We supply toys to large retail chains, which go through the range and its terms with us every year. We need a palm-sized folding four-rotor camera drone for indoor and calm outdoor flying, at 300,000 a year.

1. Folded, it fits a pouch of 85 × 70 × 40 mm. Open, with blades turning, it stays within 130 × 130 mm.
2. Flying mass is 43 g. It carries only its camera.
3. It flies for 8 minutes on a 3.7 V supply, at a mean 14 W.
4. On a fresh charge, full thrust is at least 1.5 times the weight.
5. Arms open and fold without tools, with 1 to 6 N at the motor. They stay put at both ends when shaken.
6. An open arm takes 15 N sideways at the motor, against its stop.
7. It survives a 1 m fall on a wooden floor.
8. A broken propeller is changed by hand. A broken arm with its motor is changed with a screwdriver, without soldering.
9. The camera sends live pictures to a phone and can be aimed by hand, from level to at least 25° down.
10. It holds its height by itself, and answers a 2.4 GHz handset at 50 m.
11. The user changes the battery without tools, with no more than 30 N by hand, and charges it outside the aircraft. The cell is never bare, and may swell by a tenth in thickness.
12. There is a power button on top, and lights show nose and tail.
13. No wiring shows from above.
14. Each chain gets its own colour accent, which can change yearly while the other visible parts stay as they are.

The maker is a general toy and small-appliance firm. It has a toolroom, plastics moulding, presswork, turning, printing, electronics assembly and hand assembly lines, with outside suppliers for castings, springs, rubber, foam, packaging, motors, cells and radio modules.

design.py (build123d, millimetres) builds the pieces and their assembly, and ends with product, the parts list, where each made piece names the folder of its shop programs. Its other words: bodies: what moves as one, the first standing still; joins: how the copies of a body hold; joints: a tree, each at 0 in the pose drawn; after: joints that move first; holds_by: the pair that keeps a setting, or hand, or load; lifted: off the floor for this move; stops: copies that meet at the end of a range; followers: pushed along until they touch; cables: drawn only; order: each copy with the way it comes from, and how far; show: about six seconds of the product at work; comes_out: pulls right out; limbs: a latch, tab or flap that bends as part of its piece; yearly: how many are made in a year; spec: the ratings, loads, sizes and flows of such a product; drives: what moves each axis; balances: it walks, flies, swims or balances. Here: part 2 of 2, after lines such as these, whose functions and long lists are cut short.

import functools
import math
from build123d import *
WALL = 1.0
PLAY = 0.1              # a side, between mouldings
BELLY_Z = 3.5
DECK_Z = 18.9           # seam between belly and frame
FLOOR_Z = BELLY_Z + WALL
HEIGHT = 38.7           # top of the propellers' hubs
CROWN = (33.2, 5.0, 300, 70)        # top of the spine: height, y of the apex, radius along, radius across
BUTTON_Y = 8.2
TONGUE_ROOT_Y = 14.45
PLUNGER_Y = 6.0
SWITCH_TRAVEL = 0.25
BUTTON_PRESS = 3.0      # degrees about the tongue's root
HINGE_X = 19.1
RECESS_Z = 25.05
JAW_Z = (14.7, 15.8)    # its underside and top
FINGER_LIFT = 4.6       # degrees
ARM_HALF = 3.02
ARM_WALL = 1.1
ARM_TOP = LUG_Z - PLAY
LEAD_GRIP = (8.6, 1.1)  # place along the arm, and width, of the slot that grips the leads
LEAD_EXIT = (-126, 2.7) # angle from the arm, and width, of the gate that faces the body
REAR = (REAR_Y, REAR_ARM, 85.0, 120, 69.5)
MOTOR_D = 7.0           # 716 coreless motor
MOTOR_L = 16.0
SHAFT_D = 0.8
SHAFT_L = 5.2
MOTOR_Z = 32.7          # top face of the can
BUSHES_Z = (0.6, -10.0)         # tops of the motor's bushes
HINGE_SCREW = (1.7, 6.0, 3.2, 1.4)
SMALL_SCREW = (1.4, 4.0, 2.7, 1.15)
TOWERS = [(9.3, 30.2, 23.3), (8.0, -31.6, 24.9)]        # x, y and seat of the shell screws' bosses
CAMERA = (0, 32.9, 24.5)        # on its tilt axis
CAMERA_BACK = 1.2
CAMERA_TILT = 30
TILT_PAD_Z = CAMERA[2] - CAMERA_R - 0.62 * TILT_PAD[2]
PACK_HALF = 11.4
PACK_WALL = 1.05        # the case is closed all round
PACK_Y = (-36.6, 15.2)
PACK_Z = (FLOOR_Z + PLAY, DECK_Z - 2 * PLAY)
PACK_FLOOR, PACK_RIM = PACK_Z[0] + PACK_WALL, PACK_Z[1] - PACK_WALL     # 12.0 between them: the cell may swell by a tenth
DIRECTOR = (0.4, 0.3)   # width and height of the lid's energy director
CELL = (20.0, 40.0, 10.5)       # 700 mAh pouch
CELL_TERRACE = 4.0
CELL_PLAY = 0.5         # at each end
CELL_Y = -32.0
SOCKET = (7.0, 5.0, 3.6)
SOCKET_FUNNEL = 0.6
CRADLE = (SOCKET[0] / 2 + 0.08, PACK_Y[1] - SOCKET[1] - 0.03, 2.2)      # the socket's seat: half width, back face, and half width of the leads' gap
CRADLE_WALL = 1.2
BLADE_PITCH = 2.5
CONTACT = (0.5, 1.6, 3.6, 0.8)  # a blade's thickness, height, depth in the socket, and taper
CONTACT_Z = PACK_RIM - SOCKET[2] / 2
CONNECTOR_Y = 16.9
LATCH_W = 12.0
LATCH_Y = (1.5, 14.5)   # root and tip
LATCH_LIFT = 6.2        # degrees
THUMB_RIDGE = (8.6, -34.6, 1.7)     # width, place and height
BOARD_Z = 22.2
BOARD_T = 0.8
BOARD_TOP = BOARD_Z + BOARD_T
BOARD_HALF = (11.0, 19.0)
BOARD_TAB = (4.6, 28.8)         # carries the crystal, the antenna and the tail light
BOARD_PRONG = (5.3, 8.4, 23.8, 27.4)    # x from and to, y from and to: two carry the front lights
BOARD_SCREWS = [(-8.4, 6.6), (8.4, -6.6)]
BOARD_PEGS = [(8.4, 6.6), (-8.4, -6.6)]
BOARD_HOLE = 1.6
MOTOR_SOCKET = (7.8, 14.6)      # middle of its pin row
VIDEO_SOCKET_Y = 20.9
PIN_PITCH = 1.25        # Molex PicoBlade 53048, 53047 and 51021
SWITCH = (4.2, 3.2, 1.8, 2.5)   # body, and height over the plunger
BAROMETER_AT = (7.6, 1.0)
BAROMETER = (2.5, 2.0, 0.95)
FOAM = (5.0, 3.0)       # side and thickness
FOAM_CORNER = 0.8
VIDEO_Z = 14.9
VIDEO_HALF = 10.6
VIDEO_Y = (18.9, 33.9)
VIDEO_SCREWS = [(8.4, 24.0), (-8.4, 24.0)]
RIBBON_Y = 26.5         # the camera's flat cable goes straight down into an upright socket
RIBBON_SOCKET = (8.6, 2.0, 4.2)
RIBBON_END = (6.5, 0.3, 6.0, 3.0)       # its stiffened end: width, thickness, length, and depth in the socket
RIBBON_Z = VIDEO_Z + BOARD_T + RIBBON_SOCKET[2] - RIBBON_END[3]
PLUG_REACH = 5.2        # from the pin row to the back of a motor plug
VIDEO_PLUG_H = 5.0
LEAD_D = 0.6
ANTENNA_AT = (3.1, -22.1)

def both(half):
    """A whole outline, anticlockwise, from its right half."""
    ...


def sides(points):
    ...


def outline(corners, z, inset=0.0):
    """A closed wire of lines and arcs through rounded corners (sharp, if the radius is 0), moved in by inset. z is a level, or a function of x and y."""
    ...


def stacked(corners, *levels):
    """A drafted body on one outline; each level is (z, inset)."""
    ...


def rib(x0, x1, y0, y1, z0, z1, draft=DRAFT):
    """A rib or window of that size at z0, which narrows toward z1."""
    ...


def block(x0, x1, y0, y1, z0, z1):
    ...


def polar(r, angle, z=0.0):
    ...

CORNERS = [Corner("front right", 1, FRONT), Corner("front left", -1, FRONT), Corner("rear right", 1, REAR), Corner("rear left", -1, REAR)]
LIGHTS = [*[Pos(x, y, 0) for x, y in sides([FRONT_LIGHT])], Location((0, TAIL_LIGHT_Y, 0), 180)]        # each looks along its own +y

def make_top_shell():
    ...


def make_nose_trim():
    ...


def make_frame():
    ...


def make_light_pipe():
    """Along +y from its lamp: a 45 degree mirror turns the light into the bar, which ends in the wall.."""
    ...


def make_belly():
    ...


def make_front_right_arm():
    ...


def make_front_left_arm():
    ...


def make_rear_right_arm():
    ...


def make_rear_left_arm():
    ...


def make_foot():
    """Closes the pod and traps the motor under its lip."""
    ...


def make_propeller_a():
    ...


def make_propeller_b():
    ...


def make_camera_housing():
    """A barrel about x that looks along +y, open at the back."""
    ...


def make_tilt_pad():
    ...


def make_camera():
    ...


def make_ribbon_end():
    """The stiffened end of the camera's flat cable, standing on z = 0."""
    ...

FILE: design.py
def make_video_board():
    """Bought with the camera: video processor, WiFi chip and memory below, the flat cable's upright push-in socket above."""
    (y0, y1), (w, l, h), (wide, thick, _, depth) = VIDEO_Y, RIBBON_SOCKET, RIBBON_END
    with BuildPart() as module:
        with BuildSketch():
            Polygon(*[(x, y) for x, y, _ in both([(VIDEO_HALF, y0, 0), (VIDEO_HALF, 27.5, 0), (6.8, 27.5, 0), (6.8, y1, 0)])], align=None)
            with Locations(*VIDEO_SCREWS):
                Circle(BOARD_HOLE / 2, mode=Mode.SUBTRACT)
        extrude(amount=BOARD_T)
        add([block(-3.5, 3.5, y0 + 5.5, y0 + 11.5, 0, -0.9), block(-6.5, -1.5, y0 + 0.6, y0 + 4.6, 0, -1.2), block(1.5, 6.5, y0 + 0.6, y0 + 4.6, 0, -0.9),
             block(-w / 2, w / 2, RIBBON_Y - l / 2, RIBBON_Y + l / 2, BOARD_T, BOARD_T + h)])
        top = BOARD_T + h
        add([block(-wide / 2, wide / 2, RIBBON_Y - thick / 2 + 0.01, RIBBON_Y + thick / 2 - 0.01, top - depth, top),
             rib(-wide / 2 - 0.5, wide / 2 + 0.5, RIBBON_Y - thick / 2 - 0.5, RIBBON_Y + thick / 2 + 0.5, top, top - 0.5, 45)], mode=Mode.SUBTRACT)
    return module.part


# ================================================================ battery
def pack_outline(tail=PACK_Y[0]):
    return both([(PACK_HALF - 1.6, tail, 1.4), (PACK_HALF, tail + 2.2, 1.4), (PACK_HALF, PACK_Y[1], 1.4)])


def socket_notch():
    return rib(-SOCKET[0] / 2 + 0.7, SOCKET[0] / 2 - 0.7, PACK_Y[1] - 3, PACK_Y[1] + 2, PACK_RIM, CONTACT_Z - SOCKET[2] / 2)


def latch_pocket(wall=0.0):
    """The closed pocket under the socket's cradle, into which the belly's barb drops; or all that lies within wall of it."""
    half, back, _ = CRADLE
    return rib(-half - wall, half + wall, back - wall, PACK_Y[1] - PACK_WALL - 0.1 + wall, PACK_Z[0], CONTACT_Z - SOCKET[2] / 2 - PACK_WALL + wall)


def make_battery_tray():
    (half, back, gap), seat = CRADLE, CONTACT_Z - SOCKET[2] / 2
    with BuildPart() as tray:
        add(stacked(pack_outline(), (PACK_Z[0], 0.4), (PACK_Z[0] + 0.4, 0.09), (PACK_RIM, 0)))
        add(stacked(pack_outline(PACK_Y[0] + 0.1), (PACK_FLOOR, PACK_WALL + 0.09), (PACK_RIM, PACK_WALL)), mode=Mode.SUBTRACT)
        # cradle: the socket lies on its seat between two cheeks, and its back wall takes the push of plugging in
        add(rib(-half - CRADLE_WALL, half + CRADLE_WALL, back - CRADLE_WALL, PACK_Y[1] - 0.5, PACK_FLOOR - 0.3, PACK_RIM - 0.3))
        add([rib(-half - 0.04, half + 0.04, back - 0.04, PACK_Y[1] - PACK_WALL, PACK_RIM, seat), rib(-gap, gap, back - 2, back + 1, PACK_RIM, seat), socket_notch(), latch_pocket()], mode=Mode.SUBTRACT)
        # ribs that hold the cell at both ends
        aft, ahead = CELL_Y - CELL_PLAY, CELL_Y + CELL[1] - CELL_TERRACE + CELL_PLAY
        add([rib(s * 5, s * 9, y, y + way * 1.2, PACK_FLOOR - 0.3, PACK_FLOOR + 3, 2) for s in (1, -1) for y, way in ((aft, -1), (ahead, 1))])
        # ridge by which a thumb draws the pack out
        width, y, height = THUMB_RIDGE
        add(rib(-width / 2, width / 2, y - 0.6, y + 0.6, PACK_Z[0] + 0.3, PACK_Z[0] - height, 3))
    return tray.part


def make_battery_lid():
    with BuildPart() as lid:
        add(stacked(pack_outline(), (PACK_RIM, 0), (PACK_Z[1] - 0.3, 0.02), (PACK_Z[1], 0.3)))
        # energy director along the rim, drawn as moulded: the weld melts it into the tray; it stops at the socket
        (width, height), middle = DIRECTOR, PACK_WALL / 2
        add(stacked(pack_outline(), (PACK_RIM, middle - width / 2), (PACK_RIM - height, middle - 0.02))
            - stacked(pack_outline(), (PACK_RIM, middle + width / 2), (PACK_RIM - height, middle + 0.02)) - socket_notch())
        # locating ribs inside the tray's ends
        add(rib(-8, 8, PACK_Y[0] + PACK_WALL + 0.2, PACK_Y[0] + 2 * PACK_WALL + 0.3, PACK_RIM + 0.3, PACK_RIM - 1.2))
        for s in (1, -1):
            add(rib(s * (CRADLE[0] + CRADLE_WALL + PLAY), s * (PACK_HALF - PACK_WALL - 0.1), PACK_Y[1] - 2 * PACK_WALL - 0.3, PACK_Y[1] - PACK_WALL - 0.2, PACK_RIM + 0.3, PACK_RIM - 1.2))
    return lid.part


def make_cell():
    """Pouch cell along +y, with the protection board folded on its terrace."""
    w, length, t = CELL
    with BuildPart() as cell:
        add(block(-w / 2, w / 2, 0, length - CELL_TERRACE, 0, t))
        fillet(cell.edges().filter_by(Axis.Y), 1.2)
        add(block(-w / 2 + 2, w / 2 - 2, length - CELL_TERRACE, length, t - 2.6, t))
    return cell.part


def make_battery_socket():
    """Mouth at y = 0, facing +y; its neck sits in the tray's notch. Each slot opens in a funnel, and is taller than its blade."""
    (w, length, h), (thick, high, depth, _) = SOCKET, CONTACT
    with BuildPart() as socket:
        add(block(-w / 2, w / 2, -length, -PACK_WALL - 0.05, -h / 2, h / 2))
        add(block(-w / 2 + 0.78, w / 2 - 0.78, -length, 0, -h / 2, h / 2))
        for x in (-BLADE_PITCH / 2, BLADE_PITCH / 2):
            add(block(x - thick / 2, x + thick / 2, -depth - 0.4, 0, -high / 2 - 0.25, high / 2 + 0.25), mode=Mode.SUBTRACT)
            funnel = rib(x - thick / 2 - SOCKET_FUNNEL, x + thick / 2 + SOCKET_FUNNEL, -high / 2 - 0.25 - SOCKET_FUNNEL, high / 2 + 0.25 + SOCKET_FUNNEL, 0, SOCKET_FUNNEL, 45)
            add(funnel.rotate(Axis.X, 90), mode=Mode.SUBTRACT)
    return socket.part


def make_battery_connector():
    """Hangs under the board (z = 0), with two tapered blades that point aft."""
    level, (thick, high, depth, taper) = CONTACT_Z - BOARD_Z, CONTACT
    shank = CONNECTOR_Y - PACK_Y[1] + depth - taper
    with BuildPart() as connector:
        add(block(-SOCKET[0] / 2, SOCKET[0] / 2, -1.5, 1.5, level - 1.8, 0))
        for x in (-BLADE_PITCH / 2, BLADE_PITCH / 2):
            add(block(x - thick / 2, x + thick / 2, -shank, 0, level - high / 2, level + high / 2))
            add(rib(-thick / 2, thick / 2, -high / 2, high / 2, 0, taper, 13).moved(Location((x, -shank, level), (90, 0, 0))))
            with Locations((x, 0, 0)):
                Cylinder(0.45, BOARD_T + 0.7, align=(Align.CENTER, Align.CENTER, Align.MIN))
    return connector.part


# ================================================================ flight board and what stands on it
def board_corners():
    (w, l), (tab_w, tab_l), (x0, x1, y0, y1) = BOARD_HALF, BOARD_TAB, BOARD_PRONG
    return both([(tab_w, -tab_l, 1), (tab_w, -l, 0.6), (w, -l, 1), (w, l, 1), (x1, l, 0.6), (x1, y1, 0.8), (x0, y1, 0.8), (x0, y0, 0.6)])


def make_flight_board():
    with BuildPart() as board:
        extrude(Face(outline(board_corners(), 0)), amount=BOARD_T, dir=(0, 0, 1))
        with Locations(*BOARD_SCREWS, *BOARD_PEGS):
            Cylinder(BOARD_HOLE / 2, 4, mode=Mode.SUBTRACT)
        with Locations(*sides([(BLADE_PITCH / 2, CONNECTOR_Y)])):
            Cylinder(0.55, 4, mode=Mode.SUBTRACT)
    return board.part


def make_motor_socket():
    """Right-angle header over its pin row, mouth toward +y."""
    with BuildPart() as socket:
        add(block(-2.125, 2.125, -1.05, 4.45, 0, 3.5))
        add([block(-1.65, 1.65, 1.2, 4.45, 0.5, 3.0), block(-0.4, 0.4, 2.5, 4.45, 3.0, 3.5)], mode=Mode.SUBTRACT)
    return socket.part


def make_motor_plug():
    with BuildPart() as plug:
        add([block(-1.66, 1.66, 1.2, PLUG_REACH, 0.49, 3.01), block(-2.125, 2.125, 4.5, PLUG_REACH, 0.49, 3.01), block(-0.35, 0.35, 2.6, PLUG_REACH, 2.9, 3.4)])
    return plug.part


def make_video_socket():
    with BuildPart() as socket:
        add(block(-2.75, 2.75, -1.15, 2.05, 0, 4.2))
        add([block(-2.28, 2.28, -0.7, 1.6, 1.2, 4.2), block(-0.4, 0.4, 1.6, 2.05, 2.4, 4.2)], mode=Mode.SUBTRACT)
    return socket.part


def make_video_plug():
    with BuildPart() as plug:
        add([block(-2.29, 2.29, -0.71, 1.61, 1.2, VIDEO_PLUG_H), block(-2.75, 2.75, -0.71, 1.61, 4.25, VIDEO_PLUG_H), block(-0.35, 0.35, 1.5, 2.0, 2.5, VIDEO_PLUG_H)])
    return plug.part


def make_power_switch():
    with BuildPart() as switch:
        Box(*SWITCH[:3], align=(Align.CENTER, Align.CENTER, Align.MIN))
        with BuildSketch(Plane.XY.offset(0.6)):
            SlotOverall(3.06, 2.46)
        extrude(amount=0.85, mode=Mode.SUBTRACT)
        with BuildSketch(Plane.XY.offset(0.6)):
            SlotOverall(2.66, 2.06)
        extrude(amount=2, mode=Mode.SUBTRACT)
    return switch.part


def make_switch_plunger():
    with BuildPart() as plunger:
        with BuildSketch(Plane.XY.offset(0.6 + SWITCH_TRAVEL)):
            SlotOverall(3.0, 2.4)
        extrude(amount=0.85 - SWITCH_TRAVEL)
        with BuildSketch(Plane.XY.offset(1.0)):
            SlotOverall(2.6, 2.0)
        extrude(amount=SWITCH[3] - 1.0)
    return plunger.part


def make_barometer():
    with BuildPart() as sensor:
        Box(*BAROMETER, align=(Align.CENTER, Align.CENTER, Align.MIN))
    return sensor.part


def make_barometer_foam():
    """Open-cell. Its adhesive face is up, on the top shell's ring; its bare face lies on the sensor and the board, so the port breathes through it."""
    with BuildPart() as pad:
        with BuildSketch():
            RectangleRounded(FOAM[0], FOAM[0], FOAM_CORNER)
        extrude(amount=FOAM[1])
    return pad.part


# ================================================================ motor (origin on the can's top face) and screws
def turned(*profile):
    with BuildPart() as piece:
        with BuildSketch(Plane.XZ):
            Polygon(*profile, align=None)
        revolve(axis=Axis.Z)
    return piece.part


def make_motor_can():
    r = MOTOR_D / 2
    with BuildPart() as can:
        add(turned((0.9, 0.6), (1.2, 0.6), (1.2, 0), (r - 0.3, 0), (r, -0.3), (r, 1 - MOTOR_L), (r - 0.3, 1 - MOTOR_L), (r - 0.3, -0.4), (1.2, -0.4), (1.2, -11.5), (0.9, -11.5)))
        with Locations((0, 2.05), (0, -2.05)):
            Cylinder(0.4, 1, mode=Mode.SUBTRACT)
    return can.part


def make_motor_magnet():
    return turned((1.2, -0.9), (2.6, -0.9), (2.6, -11.5), (1.2, -11.5))


def make_motor_bush():
    return turned((SHAFT_D / 2 + 0.02, 0), (0.9, 0), (0.9, -1.5), (SHAFT_D / 2 + 0.02, -1.5))


def make_motor_end_cap():
    r = MOTOR_D / 2
    return turned((0, -MOTOR_L), (r, -MOTOR_L), (r, 1 - MOTOR_L), (r - 0.3, 1 - MOTOR_L), (r - 0.3, -13.2), (2.4, -13.2), (2.4, 1 - MOTOR_L), (0, 1 - MOTOR_L))


def make_motor_rotor():
    """Shaft, commutator and the cup-shaped ironless winding."""
    s = SHAFT_D / 2
    return turned((0, SHAFT_L), (s - 0.1, SHAFT_L), (s, SHAFT_L - 0.15), (s, -11.7), (2.75, -11.7), (2.75, -1.4), (3.05, -1.4), (3.05, -12.5),
                  (0.8, -12.5), (0.8, -14.3), (s, -14.3), (s, 1.03 - MOTOR_L), (0, 1.03 - MOTOR_L))


def screw(d, length, head_d, head_h):
    with BuildPart() as fastener:
        with BuildSketch(Plane.XZ) as section:
            Polygon((0, -length), (0.15, -length), (d / 2, 0.8 * d - length), (d / 2, 0), (head_d / 2, 0), (head_d / 2, head_h), (0, head_h), align=None)
            fillet(section.vertices().group_by(Axis.X)[-1].sort_by(Axis.Y)[-1], 0.42 * head_h)
        revolve(axis=Axis.Z)
        for plane in (Plane.XZ, Plane.YZ):
            with BuildSketch(plane):
                Polygon((-0.3 * head_d, head_h), (-0.1 * head_d, 0.2 * head_h), (0.1 * head_d, 0.2 * head_h), (0.3 * head_d, head_h), align=None)
            extrude(amount=0.08 * head_d, both=True, mode=Mode.SUBTRACT)
    return fastener.part


def make_hinge_screw():
    return screw(*HINGE_SCREW)


def make_small_screw():
    return screw(*SMALL_SCREW)


# ================================================================ wiring
def motor_lead(c, k):
    """From the end cap through the foot and the arm, through the eye's chamber close to the post, and over the deck to the plug. k: -1 the lower lead, 1 the upper.
    It leaves the eye toward the body in every pose, and the loop inside the frame takes up the 5 mm by which folding changes its way."""
    y, z, length = 0.35 * k, 19.85 + 0.33 * k, c.length
    grip = LEAD_GRIP[1] / 2 + ARM_WALL - ARM_HALF
    along_arm = [((length - 0.6, y, MOTOR_Z - MOTOR_L), (0, 0, -1)), ((length - 2.8, y, 14.55), (-1, 0, 0)), ((length - 5.2, y, 15.8), (-1, 0, 1.1)),
                 ((LEAD_GRIP[0], grip + k * LEAD_D / 2, 20.0 + 0.2 * k), (-1, 0, 0.2)), ((3.6, -1.1, z), (-1, -0.1, 0)), ((0.7, -2.2, z), (-1, -0.35, 0)), (polar(3.5, LEAD_EXIT[0] + 5, z), polar(1, LEAD_EXIT[0] - 10))]
    x, face = MOTOR_SOCKET[0] - k * PIN_PITCH / 2, MOTOR_SOCKET[1] + PLUG_REACH
    hinge, level = Vector(HINGE_X, abs(c.hinge.Y)), BOARD_TOP + 1.75
    in_body = [(hinge + Vector(-8.3, 0.2 + y, 22.3 + y), (-0.55, -0.1, 0.85)), ((x + 1.5, face + 3.4 + y, level + 1.2), (-0.6, -0.8, 0)), ((x, face, level), (0, -1, 0))]
    turned_by = Location((0, 0, 0), c.folded)
    flip = lambda v, sx, sy: Vector(Vector(v).X * sx, Vector(v).Y * sy, Vector(v).Z)
    way = [[f"{c.name} arm", tuple((c.arm * Pos(flip(p, 1, c.hand))).position), tuple((turned_by * Pos(flip(d, 1, c.hand))).position)] for p, d in along_arm]
    way += [["body", tuple(flip(p, c.side, c.end)), tuple(flip(d, c.side, c.end))] for p, d in in_body]
    plus, minus = ("red", "blue") if c.hand > 0 else ("white", "black")
    colour = plus if k == -c.hand else minus        # plus goes to pin 1, which lies outboard where hand is 1 and inboard elsewhere
    return {"d": LEAD_D, "finish": f"{colour} plastic", "through": way}


def video_lead(k, colour):
    x, y, z, bend = k * PIN_PITCH, VIDEO_SOCKET_Y + 0.45, BOARD_TOP + VIDEO_PLUG_H, 3 * LEAD_D
    return {"d": LEAD_D, "finish": f"{colour} plastic", "through": [["body", (x, y, z), (0, 0, 1)], ["body", (x, y + bend, z + bend), (0, 1, 0)], ["body", (x, y + 2 * bend, z), (0, 0, -1)],
                                                                     ["body", (x, y + 2 * bend, BOARD_Z), (0, 0, -1)], ["body", (x, y + 2 * bend - 0.8, VIDEO_Z + BOARD_T), (0, 0, -1)]]}


def cell_lead(k, colour):
    x = k * BLADE_PITCH / 2
    return {"d": 1.3, "finish": f"{colour} silicone", "through": [["battery", (x, CELL_Y + CELL[1], CONTACT_Z), (0, 1, 0)], ["battery", (x, PACK_Y[1] - SOCKET[1], CONTACT_Z), (0, 1, 0)]]}


if __name__ == "__main__":
    here = Location()
    front_right, front_left, rear_right, rear_left = CORNERS
    foot, propeller_a, propeller_b = make_foot(), make_propeller_a(), make_propeller_b()
    can, magnet, bush, end_cap, rotor = make_motor_can(), make_motor_magnet(), make_motor_bush(), make_motor_end_cap(), make_motor_rotor()
    hinge_screw, small_screw, motor_socket, motor_plug = make_hinge_screw(), make_small_screw(), make_motor_socket(), make_motor_plug()
    light_pipe = make_light_pipe()
    at_switch, at_video = Pos(0, PLUNGER_Y, BOARD_TOP), Pos(0, VIDEO_SOCKET_Y, BOARD_TOP)
    assembly = Compound(children=[
        here * make_frame(),  # Frame-1
        here * make_belly(),  # Belly-1
        here * make_top_shell(),  # Top shell-1
        here * make_nose_trim(),  # Nose trim-1
        front_right.arm * make_front_right_arm(),  # Front right arm-1
        front_left.arm * make_front_left_arm(),  # Front left arm-1
        rear_right.arm * make_rear_right_arm(),  # Rear right arm-1
        rear_left.arm * make_rear_left_arm(),  # Rear left arm-1
        *[c.pod * foot for c in CORNERS],  # Foot
        *[c.motor * can for c in CORNERS],  # Motor can
        *[c.motor * magnet for c in CORNERS],  # Motor magnet
        *[c.motor * Pos(0, 0, z) * bush for z in BUSHES_Z for c in CORNERS],  # Motor bush
        *[c.motor * end_cap for c in CORNERS],  # Motor end cap
        *[c.motor * rotor for c in CORNERS],  # Motor rotor
        *[c.propeller * propeller_a for c in (front_right, rear_left)],  # Propeller A
        *[c.propeller * propeller_b for c in (front_left, rear_right)],  # Propeller B
        *[Location(c.hinge + Vector(0, 0, RECESS_Z), 20 * c.side) * hinge_screw for c in CORNERS],  # Hinge screw
        *[Location((x, y, seat - WALL), (180, 0, 0)) * small_screw for x, y, seat in sides(TOWERS)],  # Small screw
        *[Pos(x, y, BOARD_TOP) * small_screw for x, y in BOARD_SCREWS],  # Small screw
        *[Location((x, y, VIDEO_Z), (180, 0, 0)) * small_screw for x, y in VIDEO_SCREWS],  # Small screw
        Pos(0, 0, BOARD_Z) * make_flight_board(),  # Flight board-1
        *[c.socket * motor_socket for c in CORNERS],  # Motor socket
        *[c.socket * motor_plug for c in CORNERS],  # Motor plug
        at_video * make_video_socket(),  # Video socket-1
        at_video * make_video_plug(),  # Video plug-1
        at_switch * make_power_switch(),  # Power switch-1
        at_switch * make_switch_plunger(),  # Switch plunger-1
        Pos(*BAROMETER_AT, BOARD_TOP) * make_barometer(),  # Barometer-1
        Pos(*BAROMETER_AT, BOARD_TOP) * make_barometer_foam(),  # Barometer foam-1
        Pos(0, CONNECTOR_Y, BOARD_Z) * make_battery_connector(),  # Battery connector-1
        Pos(0, 0, VIDEO_Z) * make_video_board(),  # Video board-1
        Pos(0, RIBBON_Y, RIBBON_Z) * make_ribbon_end(),  # Ribbon end-1
        *[at * light_pipe for at in LIGHTS],  # Light pipe
        Pos(0, CAMERA[1], TILT_PAD_Z) * make_tilt_pad(),  # Tilt pad-1
        Pos(CAMERA) * make_camera_housing(),  # Camera housing-1
        Pos(CAMERA) * make_camera(),  # Camera-1
        here * make_battery_tray(),  # Battery tray-1
        here * make_battery_lid(),  # Battery lid-1
        Pos(0, CELL_Y, PACK_FLOOR) * make_cell(),  # Cell-1
        Pos(0, PACK_Y[1], CONTACT_Z) * make_battery_socket(),  # Battery socket-1
    ])


DARK, BLACK = "#505052 plastic", "#303032 plastic"
MOTOR = "coreless brushed DC motor 716, 7 x 16 mm, 3.7 V 1.5 A, 0.8 mm shaft"
SWITCH_NAME = "tactile switch PTS810, 4.2 x 3.2 x 2.5 mm, 1.6 N"
ARMS = [f"{c.name.capitalize()} arm-1" for c in CORNERS]
PROPELLERS = ["Propeller A-1", "Propeller B-1", "Propeller B-2", "Propeller A-2"]
OPEN = {f"{c.name} fold": c.swing for c in CORNERS[::-1]}
UP, DOWN = [0, 0, 1], [0, 0, -1]


def moulded(name, finish, material="ABS"):
    return {name: {"folder": name.lower().replace(" ", "_"), "material": material, "finish": finish}}


def stator(k):
    return [f"Motor can-{k}", f"Motor magnet-{k}", f"Motor bush-{k}", f"Motor bush-{k + 4}", f"Motor end cap-{k}"]


def detent(c):
    """The finger of one hinge, from just outside the belly's wall to its tip."""
    at = lambda u, v, z: [c.side * (HINGE_X + u), c.hinge.Y + c.end * v, z]
    corners = zip(at(-3.8, -9.2, JAW_Z[0] - 0.1), at(4.2, -2.95, DECK_Z + 0.1))
    return {"name": f"{c.name} detent", "of": "Belly-1", "box": list(zip(*map(sorted, corners))), "at": at(-3.8, -7.7, (JAW_Z[0] + DECK_Z) / 2), "axis": [0, 0, -c.hand], "range": [0, FINGER_LIFT]}


def copies(name, first, last):
    return [f"{name}-{k}" for k in range(first, last + 1)]


product = {
    "name": "Folding mini quadcopter CR-360",
    "yearly": 300000,
    "pieces": {
        **moulded("Frame", BLACK), **moulded("Belly", BLACK), **moulded("Top shell", DARK), **moulded("Nose trim", "#e8e8e8 plastic"),
        **moulded("Front right arm", BLACK), **moulded("Front left arm", BLACK), **moulded("Rear right arm", BLACK), **moulded("Rear left arm", BLACK),
        **moulded("Foot", BLACK), **moulded("Propeller A", "#6c6c6e plastic", "PP"), **moulded("Propeller B", "#6c6c6e plastic", "PP"),
        **moulded("Camera housing", DARK), **moulded("Battery tray", DARK), **moulded("Battery lid", DARK), **moulded("Light pipe", "clear", "acrylic"),
        "Flight board": {"folder": "flight_board", "material": "FR4", "finish": "green plastic"},
        "Barometer foam": {"folder": "barometer_foam", "material": "foam", "finish": "black foam"},
        "Tilt pad": {"folder": "tilt_pad", "material": "foam", "finish": "black foam"},
        "Motor can": {"bought": MOTOR, "material": "steel", "finish": "nickel", "grams": 0.95},
        "Motor magnet": {"bought": MOTOR, "material": "neodymium", "finish": "nickel", "grams": 1.25},
        "Motor bush": {"bought": MOTOR, "material": "sintered bronze", "finish": "bronze", "grams": 0.02},
        "Motor end cap": {"bought": MOTOR, "material": "PA6", "finish": "black plastic", "grams": 0.1},
        "Motor rotor": {"bought": MOTOR, "material": "copper", "finish": "copper", "grams": 0.45},
        "Hinge screw": {"bought": "TAPPING 1.7x6", "finish": "nickel"},
        "Small screw": {"bought": "TAPPING 1.4x4", "finish": "nickel"},
        "Motor socket": {"bought": "Molex PicoBlade 53048-0210 header, 2 pins, 2 A", "material": "PA6", "finish": "white plastic", "grams": 0.07},
        "Motor plug": {"bought": "Molex PicoBlade 51021-0200 plug, 2 pins, 2 A", "material": "PA6", "finish": "white plastic", "grams": 0.04},
        "Video socket": {"bought": "Molex PicoBlade 53047-0310 header, 3 pins, 1 A", "material": "PA6", "finish": "white plastic", "grams": 0.07},
        "Video plug": {"bought": "Molex PicoBlade 51021-0300 plug, 3 pins, 1 A", "material": "PA6", "finish": "white plastic", "grams": 0.05},
        "Power switch": {"bought": SWITCH_NAME, "material": "PA6", "finish": "steel", "grams": 0.05},
        "Switch plunger": {"bought": SWITCH_NAME, "material": "PA6", "finish": "black plastic", "grams": 0.01},
        "Barometer": {"bought": "barometer BMP280, 3 V", "material": "steel", "finish": "steel", "grams": 0.01},
        "Battery connector": {"bought": "blade connector, 2 poles, 2.5 mm pitch, 7 A, right-angle", "material": "PA6", "finish": "black plastic", "grams": 0.3},
        "Battery socket": {"bought": "blade socket, 2 poles, 2.5 mm pitch, 7 A", "material": "PA6", "finish": "black plastic", "grams": 0.2},
        "Cell": {"bought": "lithium polymer pouch cell 10.5 x 20 x 40 mm, 3.7 V 700 mAh 25C, with protection board and thermistor", "material": "aluminium", "finish": "aluminium", "grams": 15.1},
        "Video board": {"bought": "WiFi video board, 3.3 V 0.7 W, with printed antenna", "material": "FR4", "finish": "#10261a plastic", "grams": 1.6},
        "Camera": {"bought": "camera module 0.3 MP, 5.5 x 5.5 mm, with flat cable", "material": "PC", "finish": "black plastic", "grams": 0.3},

        "Ribbon end": {"bought": "stiffened end of the flat cable, 0.5 mm pitch, 12 ways", "material": "PET", "finish": "orange plastic", "grams": 0.02},
    },
    "bodies": {
        "body": ["Frame-1", "Belly-1", "Top shell-1"],
        **{f"{c.name} arm": [ARMS[k], f"Foot-{k + 1}", *stator(k + 1)] for k, c in enumerate(CORNERS)},
        **{f"{c.name} rotor": [f"Motor rotor-{k + 1}", PROPELLERS[k]] for k, c in enumerate(CORNERS)},
        "camera": ["Camera housing-1", "Camera-1"],
        "battery": ["Battery tray-1", "Battery lid-1", "Cell-1", "Battery socket-1"],
        "plunger": ["Switch plunger-1"],
    },
    "joins": [
        ["Nose trim-1", "Top shell-1", "glue"], ["Camera-1", "Camera housing-1", "glue"],
        ["Battery lid-1", "Battery tray-1", "weld"],        # ultrasonic
        ["Cell-1", "Battery tray-1", "glue"], ["Tilt pad-1", "Frame-1", "glue"],        # both by adhesive tape
        ["Barometer foam-1", "Top shell-1", "glue"],        # by its adhesive top face; none is near the sensor
        *[[pipe, "Frame-1", "glue"] for pipe in copies("Light pipe", 1, 3)],
        *[[part, "Flight board-1", "solder"] for part in (*copies("Motor socket", 1, 4), "Video socket-1", "Power switch-1", "Barometer-1", "Battery connector-1")],
        *[join for k in range(4) for join in ([f"Motor can-{k + 1}", ARMS[k], "press"], [f"Foot-{k + 1}", ARMS[k], "snap"], [PROPELLERS[k], f"Motor rotor-{k + 1}", "press"])],
        # the plugs hold by their friction locks and pull out by hand
        ["Video plug-1", "Video socket-1", "press"], ["Ribbon end-1", "Video board-1", "press"], *[[f"Motor plug-{k}", f"Motor socket-{k}", "press"] for k in range(1, 5)],
    ],
    "joints": [
        # the rear arms open first: folded, the front blades lie inside the rear hubs
        *[{"name": f"{c.name} fold", "type": "hinge", "on": "body", "moves": f"{c.name} arm", "at": [c.hinge.X, c.hinge.Y, ARM_TOP], "axis": [0, 0, c.hand], "range": [0, c.swing],
           "holds_by": [ARMS[k], f"{c.name} detent"], **({"after": {f"{CORNERS[k + 2].name} fold": REAR[3]}} if c.end > 0 else {})} for k, c in enumerate(CORNERS)],
        # the motors' bushes carry the rotors, which have room to turn once all four arms are open
        *[{"name": f"{c.name} rotor", "type": "hinge", "on": f"{c.name} arm", "moves": f"{c.name} rotor", "at": [c.rotor.X, c.rotor.Y, MOTOR_Z], "axis": [0, 0, c.hand], "after": OPEN} for c in CORNERS],
        {"name": "camera tilt", "type": "hinge", "on": "body", "moves": "camera", "at": CAMERA, "axis": [-1, 0, 0], "range": [0, CAMERA_TILT], "holds_by": ["Camera housing-1", "Tilt pad-1"]},
        {"name": "battery", "type": "slide", "on": "body", "moves": "battery", "at": [0, PACK_Y[0], CONTACT_Z], "axis": [0, -1, 0], "range": [0, 60], "comes_out": True,
         "lifted": True, "holds_by": ["battery latch", "Battery tray-1"]},
        # the switch's own dome returns its plunger; the button bends on until the switch bottoms, which takes up the shells' tolerances
        {"name": "switch", "type": "slide", "on": "body", "moves": "plunger", "at": [0, PLUNGER_Y, BOARD_TOP], "axis": DOWN, "range": [0, SWITCH_TRAVEL]},
    ],
    "limbs": [
        {"name": "power button", "of": "Top shell-1", "box": [[-3.5, BUTTON_Y - 3.5, BOARD_TOP], [3.5, TONGUE_ROOT_Y, HEIGHT]], "at": [0, TONGUE_ROOT_Y, CROWN[0] - 0.6], "axis": [1, 0, 0], "range": [0, BUTTON_PRESS]},
        {"name": "battery latch", "of": "Belly-1", "box": [[-LATCH_W / 2 - 0.4, LATCH_Y[0] + 0.5, 0], [LATCH_W / 2 + 0.4, LATCH_Y[1] + 0.4, FLOOR_Z + 1.5]], "at": [0, LATCH_Y[0] + 0.5, BELLY_Z + WALL / 2],
         "axis": [-1, 0, 0], "range": [0, LATCH_LIFT]},
        *[detent(c) for c in CORNERS],
    ],
    "followers": [{"joint": "switch", "between": ["Switch plunger-1", "power button"], "toward": -1},
                  {"joint": "battery latch", "between": ["battery latch", "Battery tray-1"], "toward": -1},
                  *[{"joint": f"{c.name} detent", "between": [f"{c.name} detent", ARMS[k]], "toward": -1} for k, c in enumerate(CORNERS)]],
    "stops": [*[{"joint": f"{c.name} fold", "at": at, "between": [ARMS[k], "Frame-1"]} for k, c in enumerate(CORNERS) for at in (0, c.swing)],
              *[{"joint": "camera tilt", "at": at, "between": ["Camera housing-1", "Frame-1"]} for at in (0, CAMERA_TILT)],
              {"joint": "battery", "at": 0, "between": ["Battery tray-1", "Belly-1"]}],
    # Direct drive, 0.56 mN m per A: hover at 29,000 rpm and 0.56 mN m, full throttle on a fresh cell at 37,000 rpm and 0.9 mN m, for 87 gf in all.
    "drives": [{"joint": f"{c.name} rotor", "by": [f"Motor can-{k + 1}", f"Motor rotor-{k + 1}"], "rated": 0.0006, "peak": 0.001, "speed": 270000, "brake": False} for k, c in enumerate(CORNERS)],
    "balances": True,
    # +2V8 from U5, 50 mA, for controller U1, radio U2, inertial sensor U3 (I2C), barometer U4 (I2C) and the lights.
    # +3V3 from the buck-boost converter U6 (1.8 to 5.5 V in), 0.2 A, switched by U1, for the video board through J6.
    # U1 allows full throttle for 5 s in any 30 s, and otherwise holds each motor to 1.5 A.
    # Motors, 1.1 A each in hover and 1.7 A at full throttle: front right Q1 and J2, front left Q2 and J3, rear right Q3 and J4, rear left Q4 and J5,
    # two leads each, with flyback diodes and shunts. A blocked one draws 5 A, which U1 reads on the shunts; it stops all four within 0.1 s.
    # J2 to J5 share one pin-out: pin 1 is VBAT (red or white lead), pin 2 the switched side (blue or black); each motor's own hand sets its way of turning.
    # The button SW1 wakes U1 and, held down, stops the motors; pull-downs keep the MOSFETs and the video supply off. There are no brakes or encoders.
    "cables": [
        *[motor_lead(c, k) for c in CORNERS for k in (-1, 1)],
        video_lead(-1, "red"), video_lead(0, "black"), video_lead(1, "yellow"), cell_lead(-1, "red"), cell_lead(1, "black"),
        {"d": RIBBON_END[1], "finish": "orange plastic",
         "through": [["camera", (0, CAMERA[1] - CAMERA_BACK, CAMERA[2]), (0, -1, 0)], ["body", (0, RIBBON_Y + 3.2, 25.9), (0, -0.5, 0.85)], ["body", (0, RIBBON_Y + 1.5, 27.1), (0, -1, 0)],
                     ["body", (0, RIBBON_Y, 25.5), (0, 0, -1)], ["body", (0, RIBBON_Y, RIBBON_Z + RIBBON_END[2]), (0, 0, -1)]]},
        {"d": LEAD_D, "finish": "grey plastic", "through": [["body", (*ANTENNA_AT, BOARD_TOP), (0, 0, 1)], ["body", (ANTENNA_AT[0], -17.5, 28.7), (0, 1, 0.1)], ["body", (ANTENNA_AT[0], 4, 29.7), (0, 1, 0)]]},      # quarter-wave antenna
    ],
    "order": [
        # the frame lies upside down until the belly is on; each part's plug drops through its open slot as the part comes, and hangs there
        {"put": ["Frame-1"]},
        {"put": ["Video board-1"], "from": DOWN, "travel": 12},
        {"put": copies("Small screw", 7, 8), "from": DOWN, "travel": 12},
        *[step for k, c in enumerate(CORNERS) for step in (
            {"group": c.name, "steps": [{"put": [ARMS[k]]}, {"put": [*stator(k + 1), f"Motor rotor-{k + 1}"], "from": DOWN, "travel": 30}, {"put": [f"Foot-{k + 1}"], "from": DOWN, "travel": 12}]},
            {"put": [f"@{c.name}"], "from": DOWN, "travel": 25})],
        {"put": ["Belly-1"], "from": DOWN, "travel": 25},
        {"put": copies("Hinge screw", 1, 4), "from": UP, "travel": 20},
        {"put": ["Tilt pad-1"], "from": UP, "travel": 12},
        {"group": "camera", "steps": [{"put": ["Camera housing-1"]}, {"put": ["Camera-1"], "from": [0, -1, 0], "travel": 12}]},
        # the flat cable's end goes into its socket, which stands open in the deck, while the other hand holds the camera
        {"put": ["Ribbon end-1"], "from": UP, "travel": 12},
        {"put": ["@camera"], "from": UP, "travel": 15},
        {"group": "board", "steps": [{"put": ["Flight board-1"]}, {"put": [*copies("Motor socket", 1, 4), "Video socket-1", "Barometer-1"], "from": UP, "travel": 8},
                                     {"put": ["Power switch-1", "Switch plunger-1"], "from": UP, "travel": 8}, {"put": ["Battery connector-1"], "from": DOWN, "travel": 8}]},
        {"put": ["@board"], "from": UP, "travel": 25},
        {"put": copies("Small screw", 5, 6), "from": UP, "travel": 20},
        {"put": copies("Motor plug", 1, 2), "path": [[0, 3.6, 0], [0, 0, 5]]},
        {"put": copies("Motor plug", 3, 4), "path": [[0, -3.6, 0], [0, 0, 5]]},
        {"put": ["Video plug-1"], "from": UP, "travel": 5},
        {"put": copies("Light pipe", 1, 3), "from": UP, "travel": 10},
        {"group": "cover", "steps": [{"put": ["Top shell-1"]}, {"put": ["Nose trim-1"], "from": UP, "travel": 10}, {"put": ["Barometer foam-1"], "from": DOWN, "travel": 8}]},
        {"put": ["@cover"], "from": UP, "travel": 20},
        {"put": copies("Small screw", 1, 4), "from": DOWN, "travel": 29},
        {"put": PROPELLERS, "from": UP, "travel": 10},      # pressed until the shaft meets the bore's floor, 0.8 clear of the motor's bush
        {"group": "battery", "steps": [{"put": ["Battery tray-1"]}, {"put": ["Cell-1", "Battery socket-1"], "from": UP, "travel": 15}, {"put": ["Battery lid-1"], "from": UP, "travel": 10}]},
        {"put": ["@battery"], "from": [0, -1, 0], "travel": 56},
    ],
    "show": [
        {"move": {f"{c.name} fold": c.swing for c in CORNERS[2:]}, "seconds": 1},
        {"move": {f"{c.name} fold": c.swing for c in CORNERS[:2]}, "seconds": 1},
        {"move": {"power button": BUTTON_PRESS, "camera tilt": 20}, "seconds": 0.5},
        {"move": {"power button": 0}, "light": True, "seconds": 0.3},
        {"move": {f"{c.name} rotor": 2880 for c in CORNERS}, "seconds": 3.5, "steady": True},
    ],
    "spec": {"size": [60, 75, 38.7], "grams": 54, "volts": 3.7, "watts": 17, "run_hours": 0.13},
}
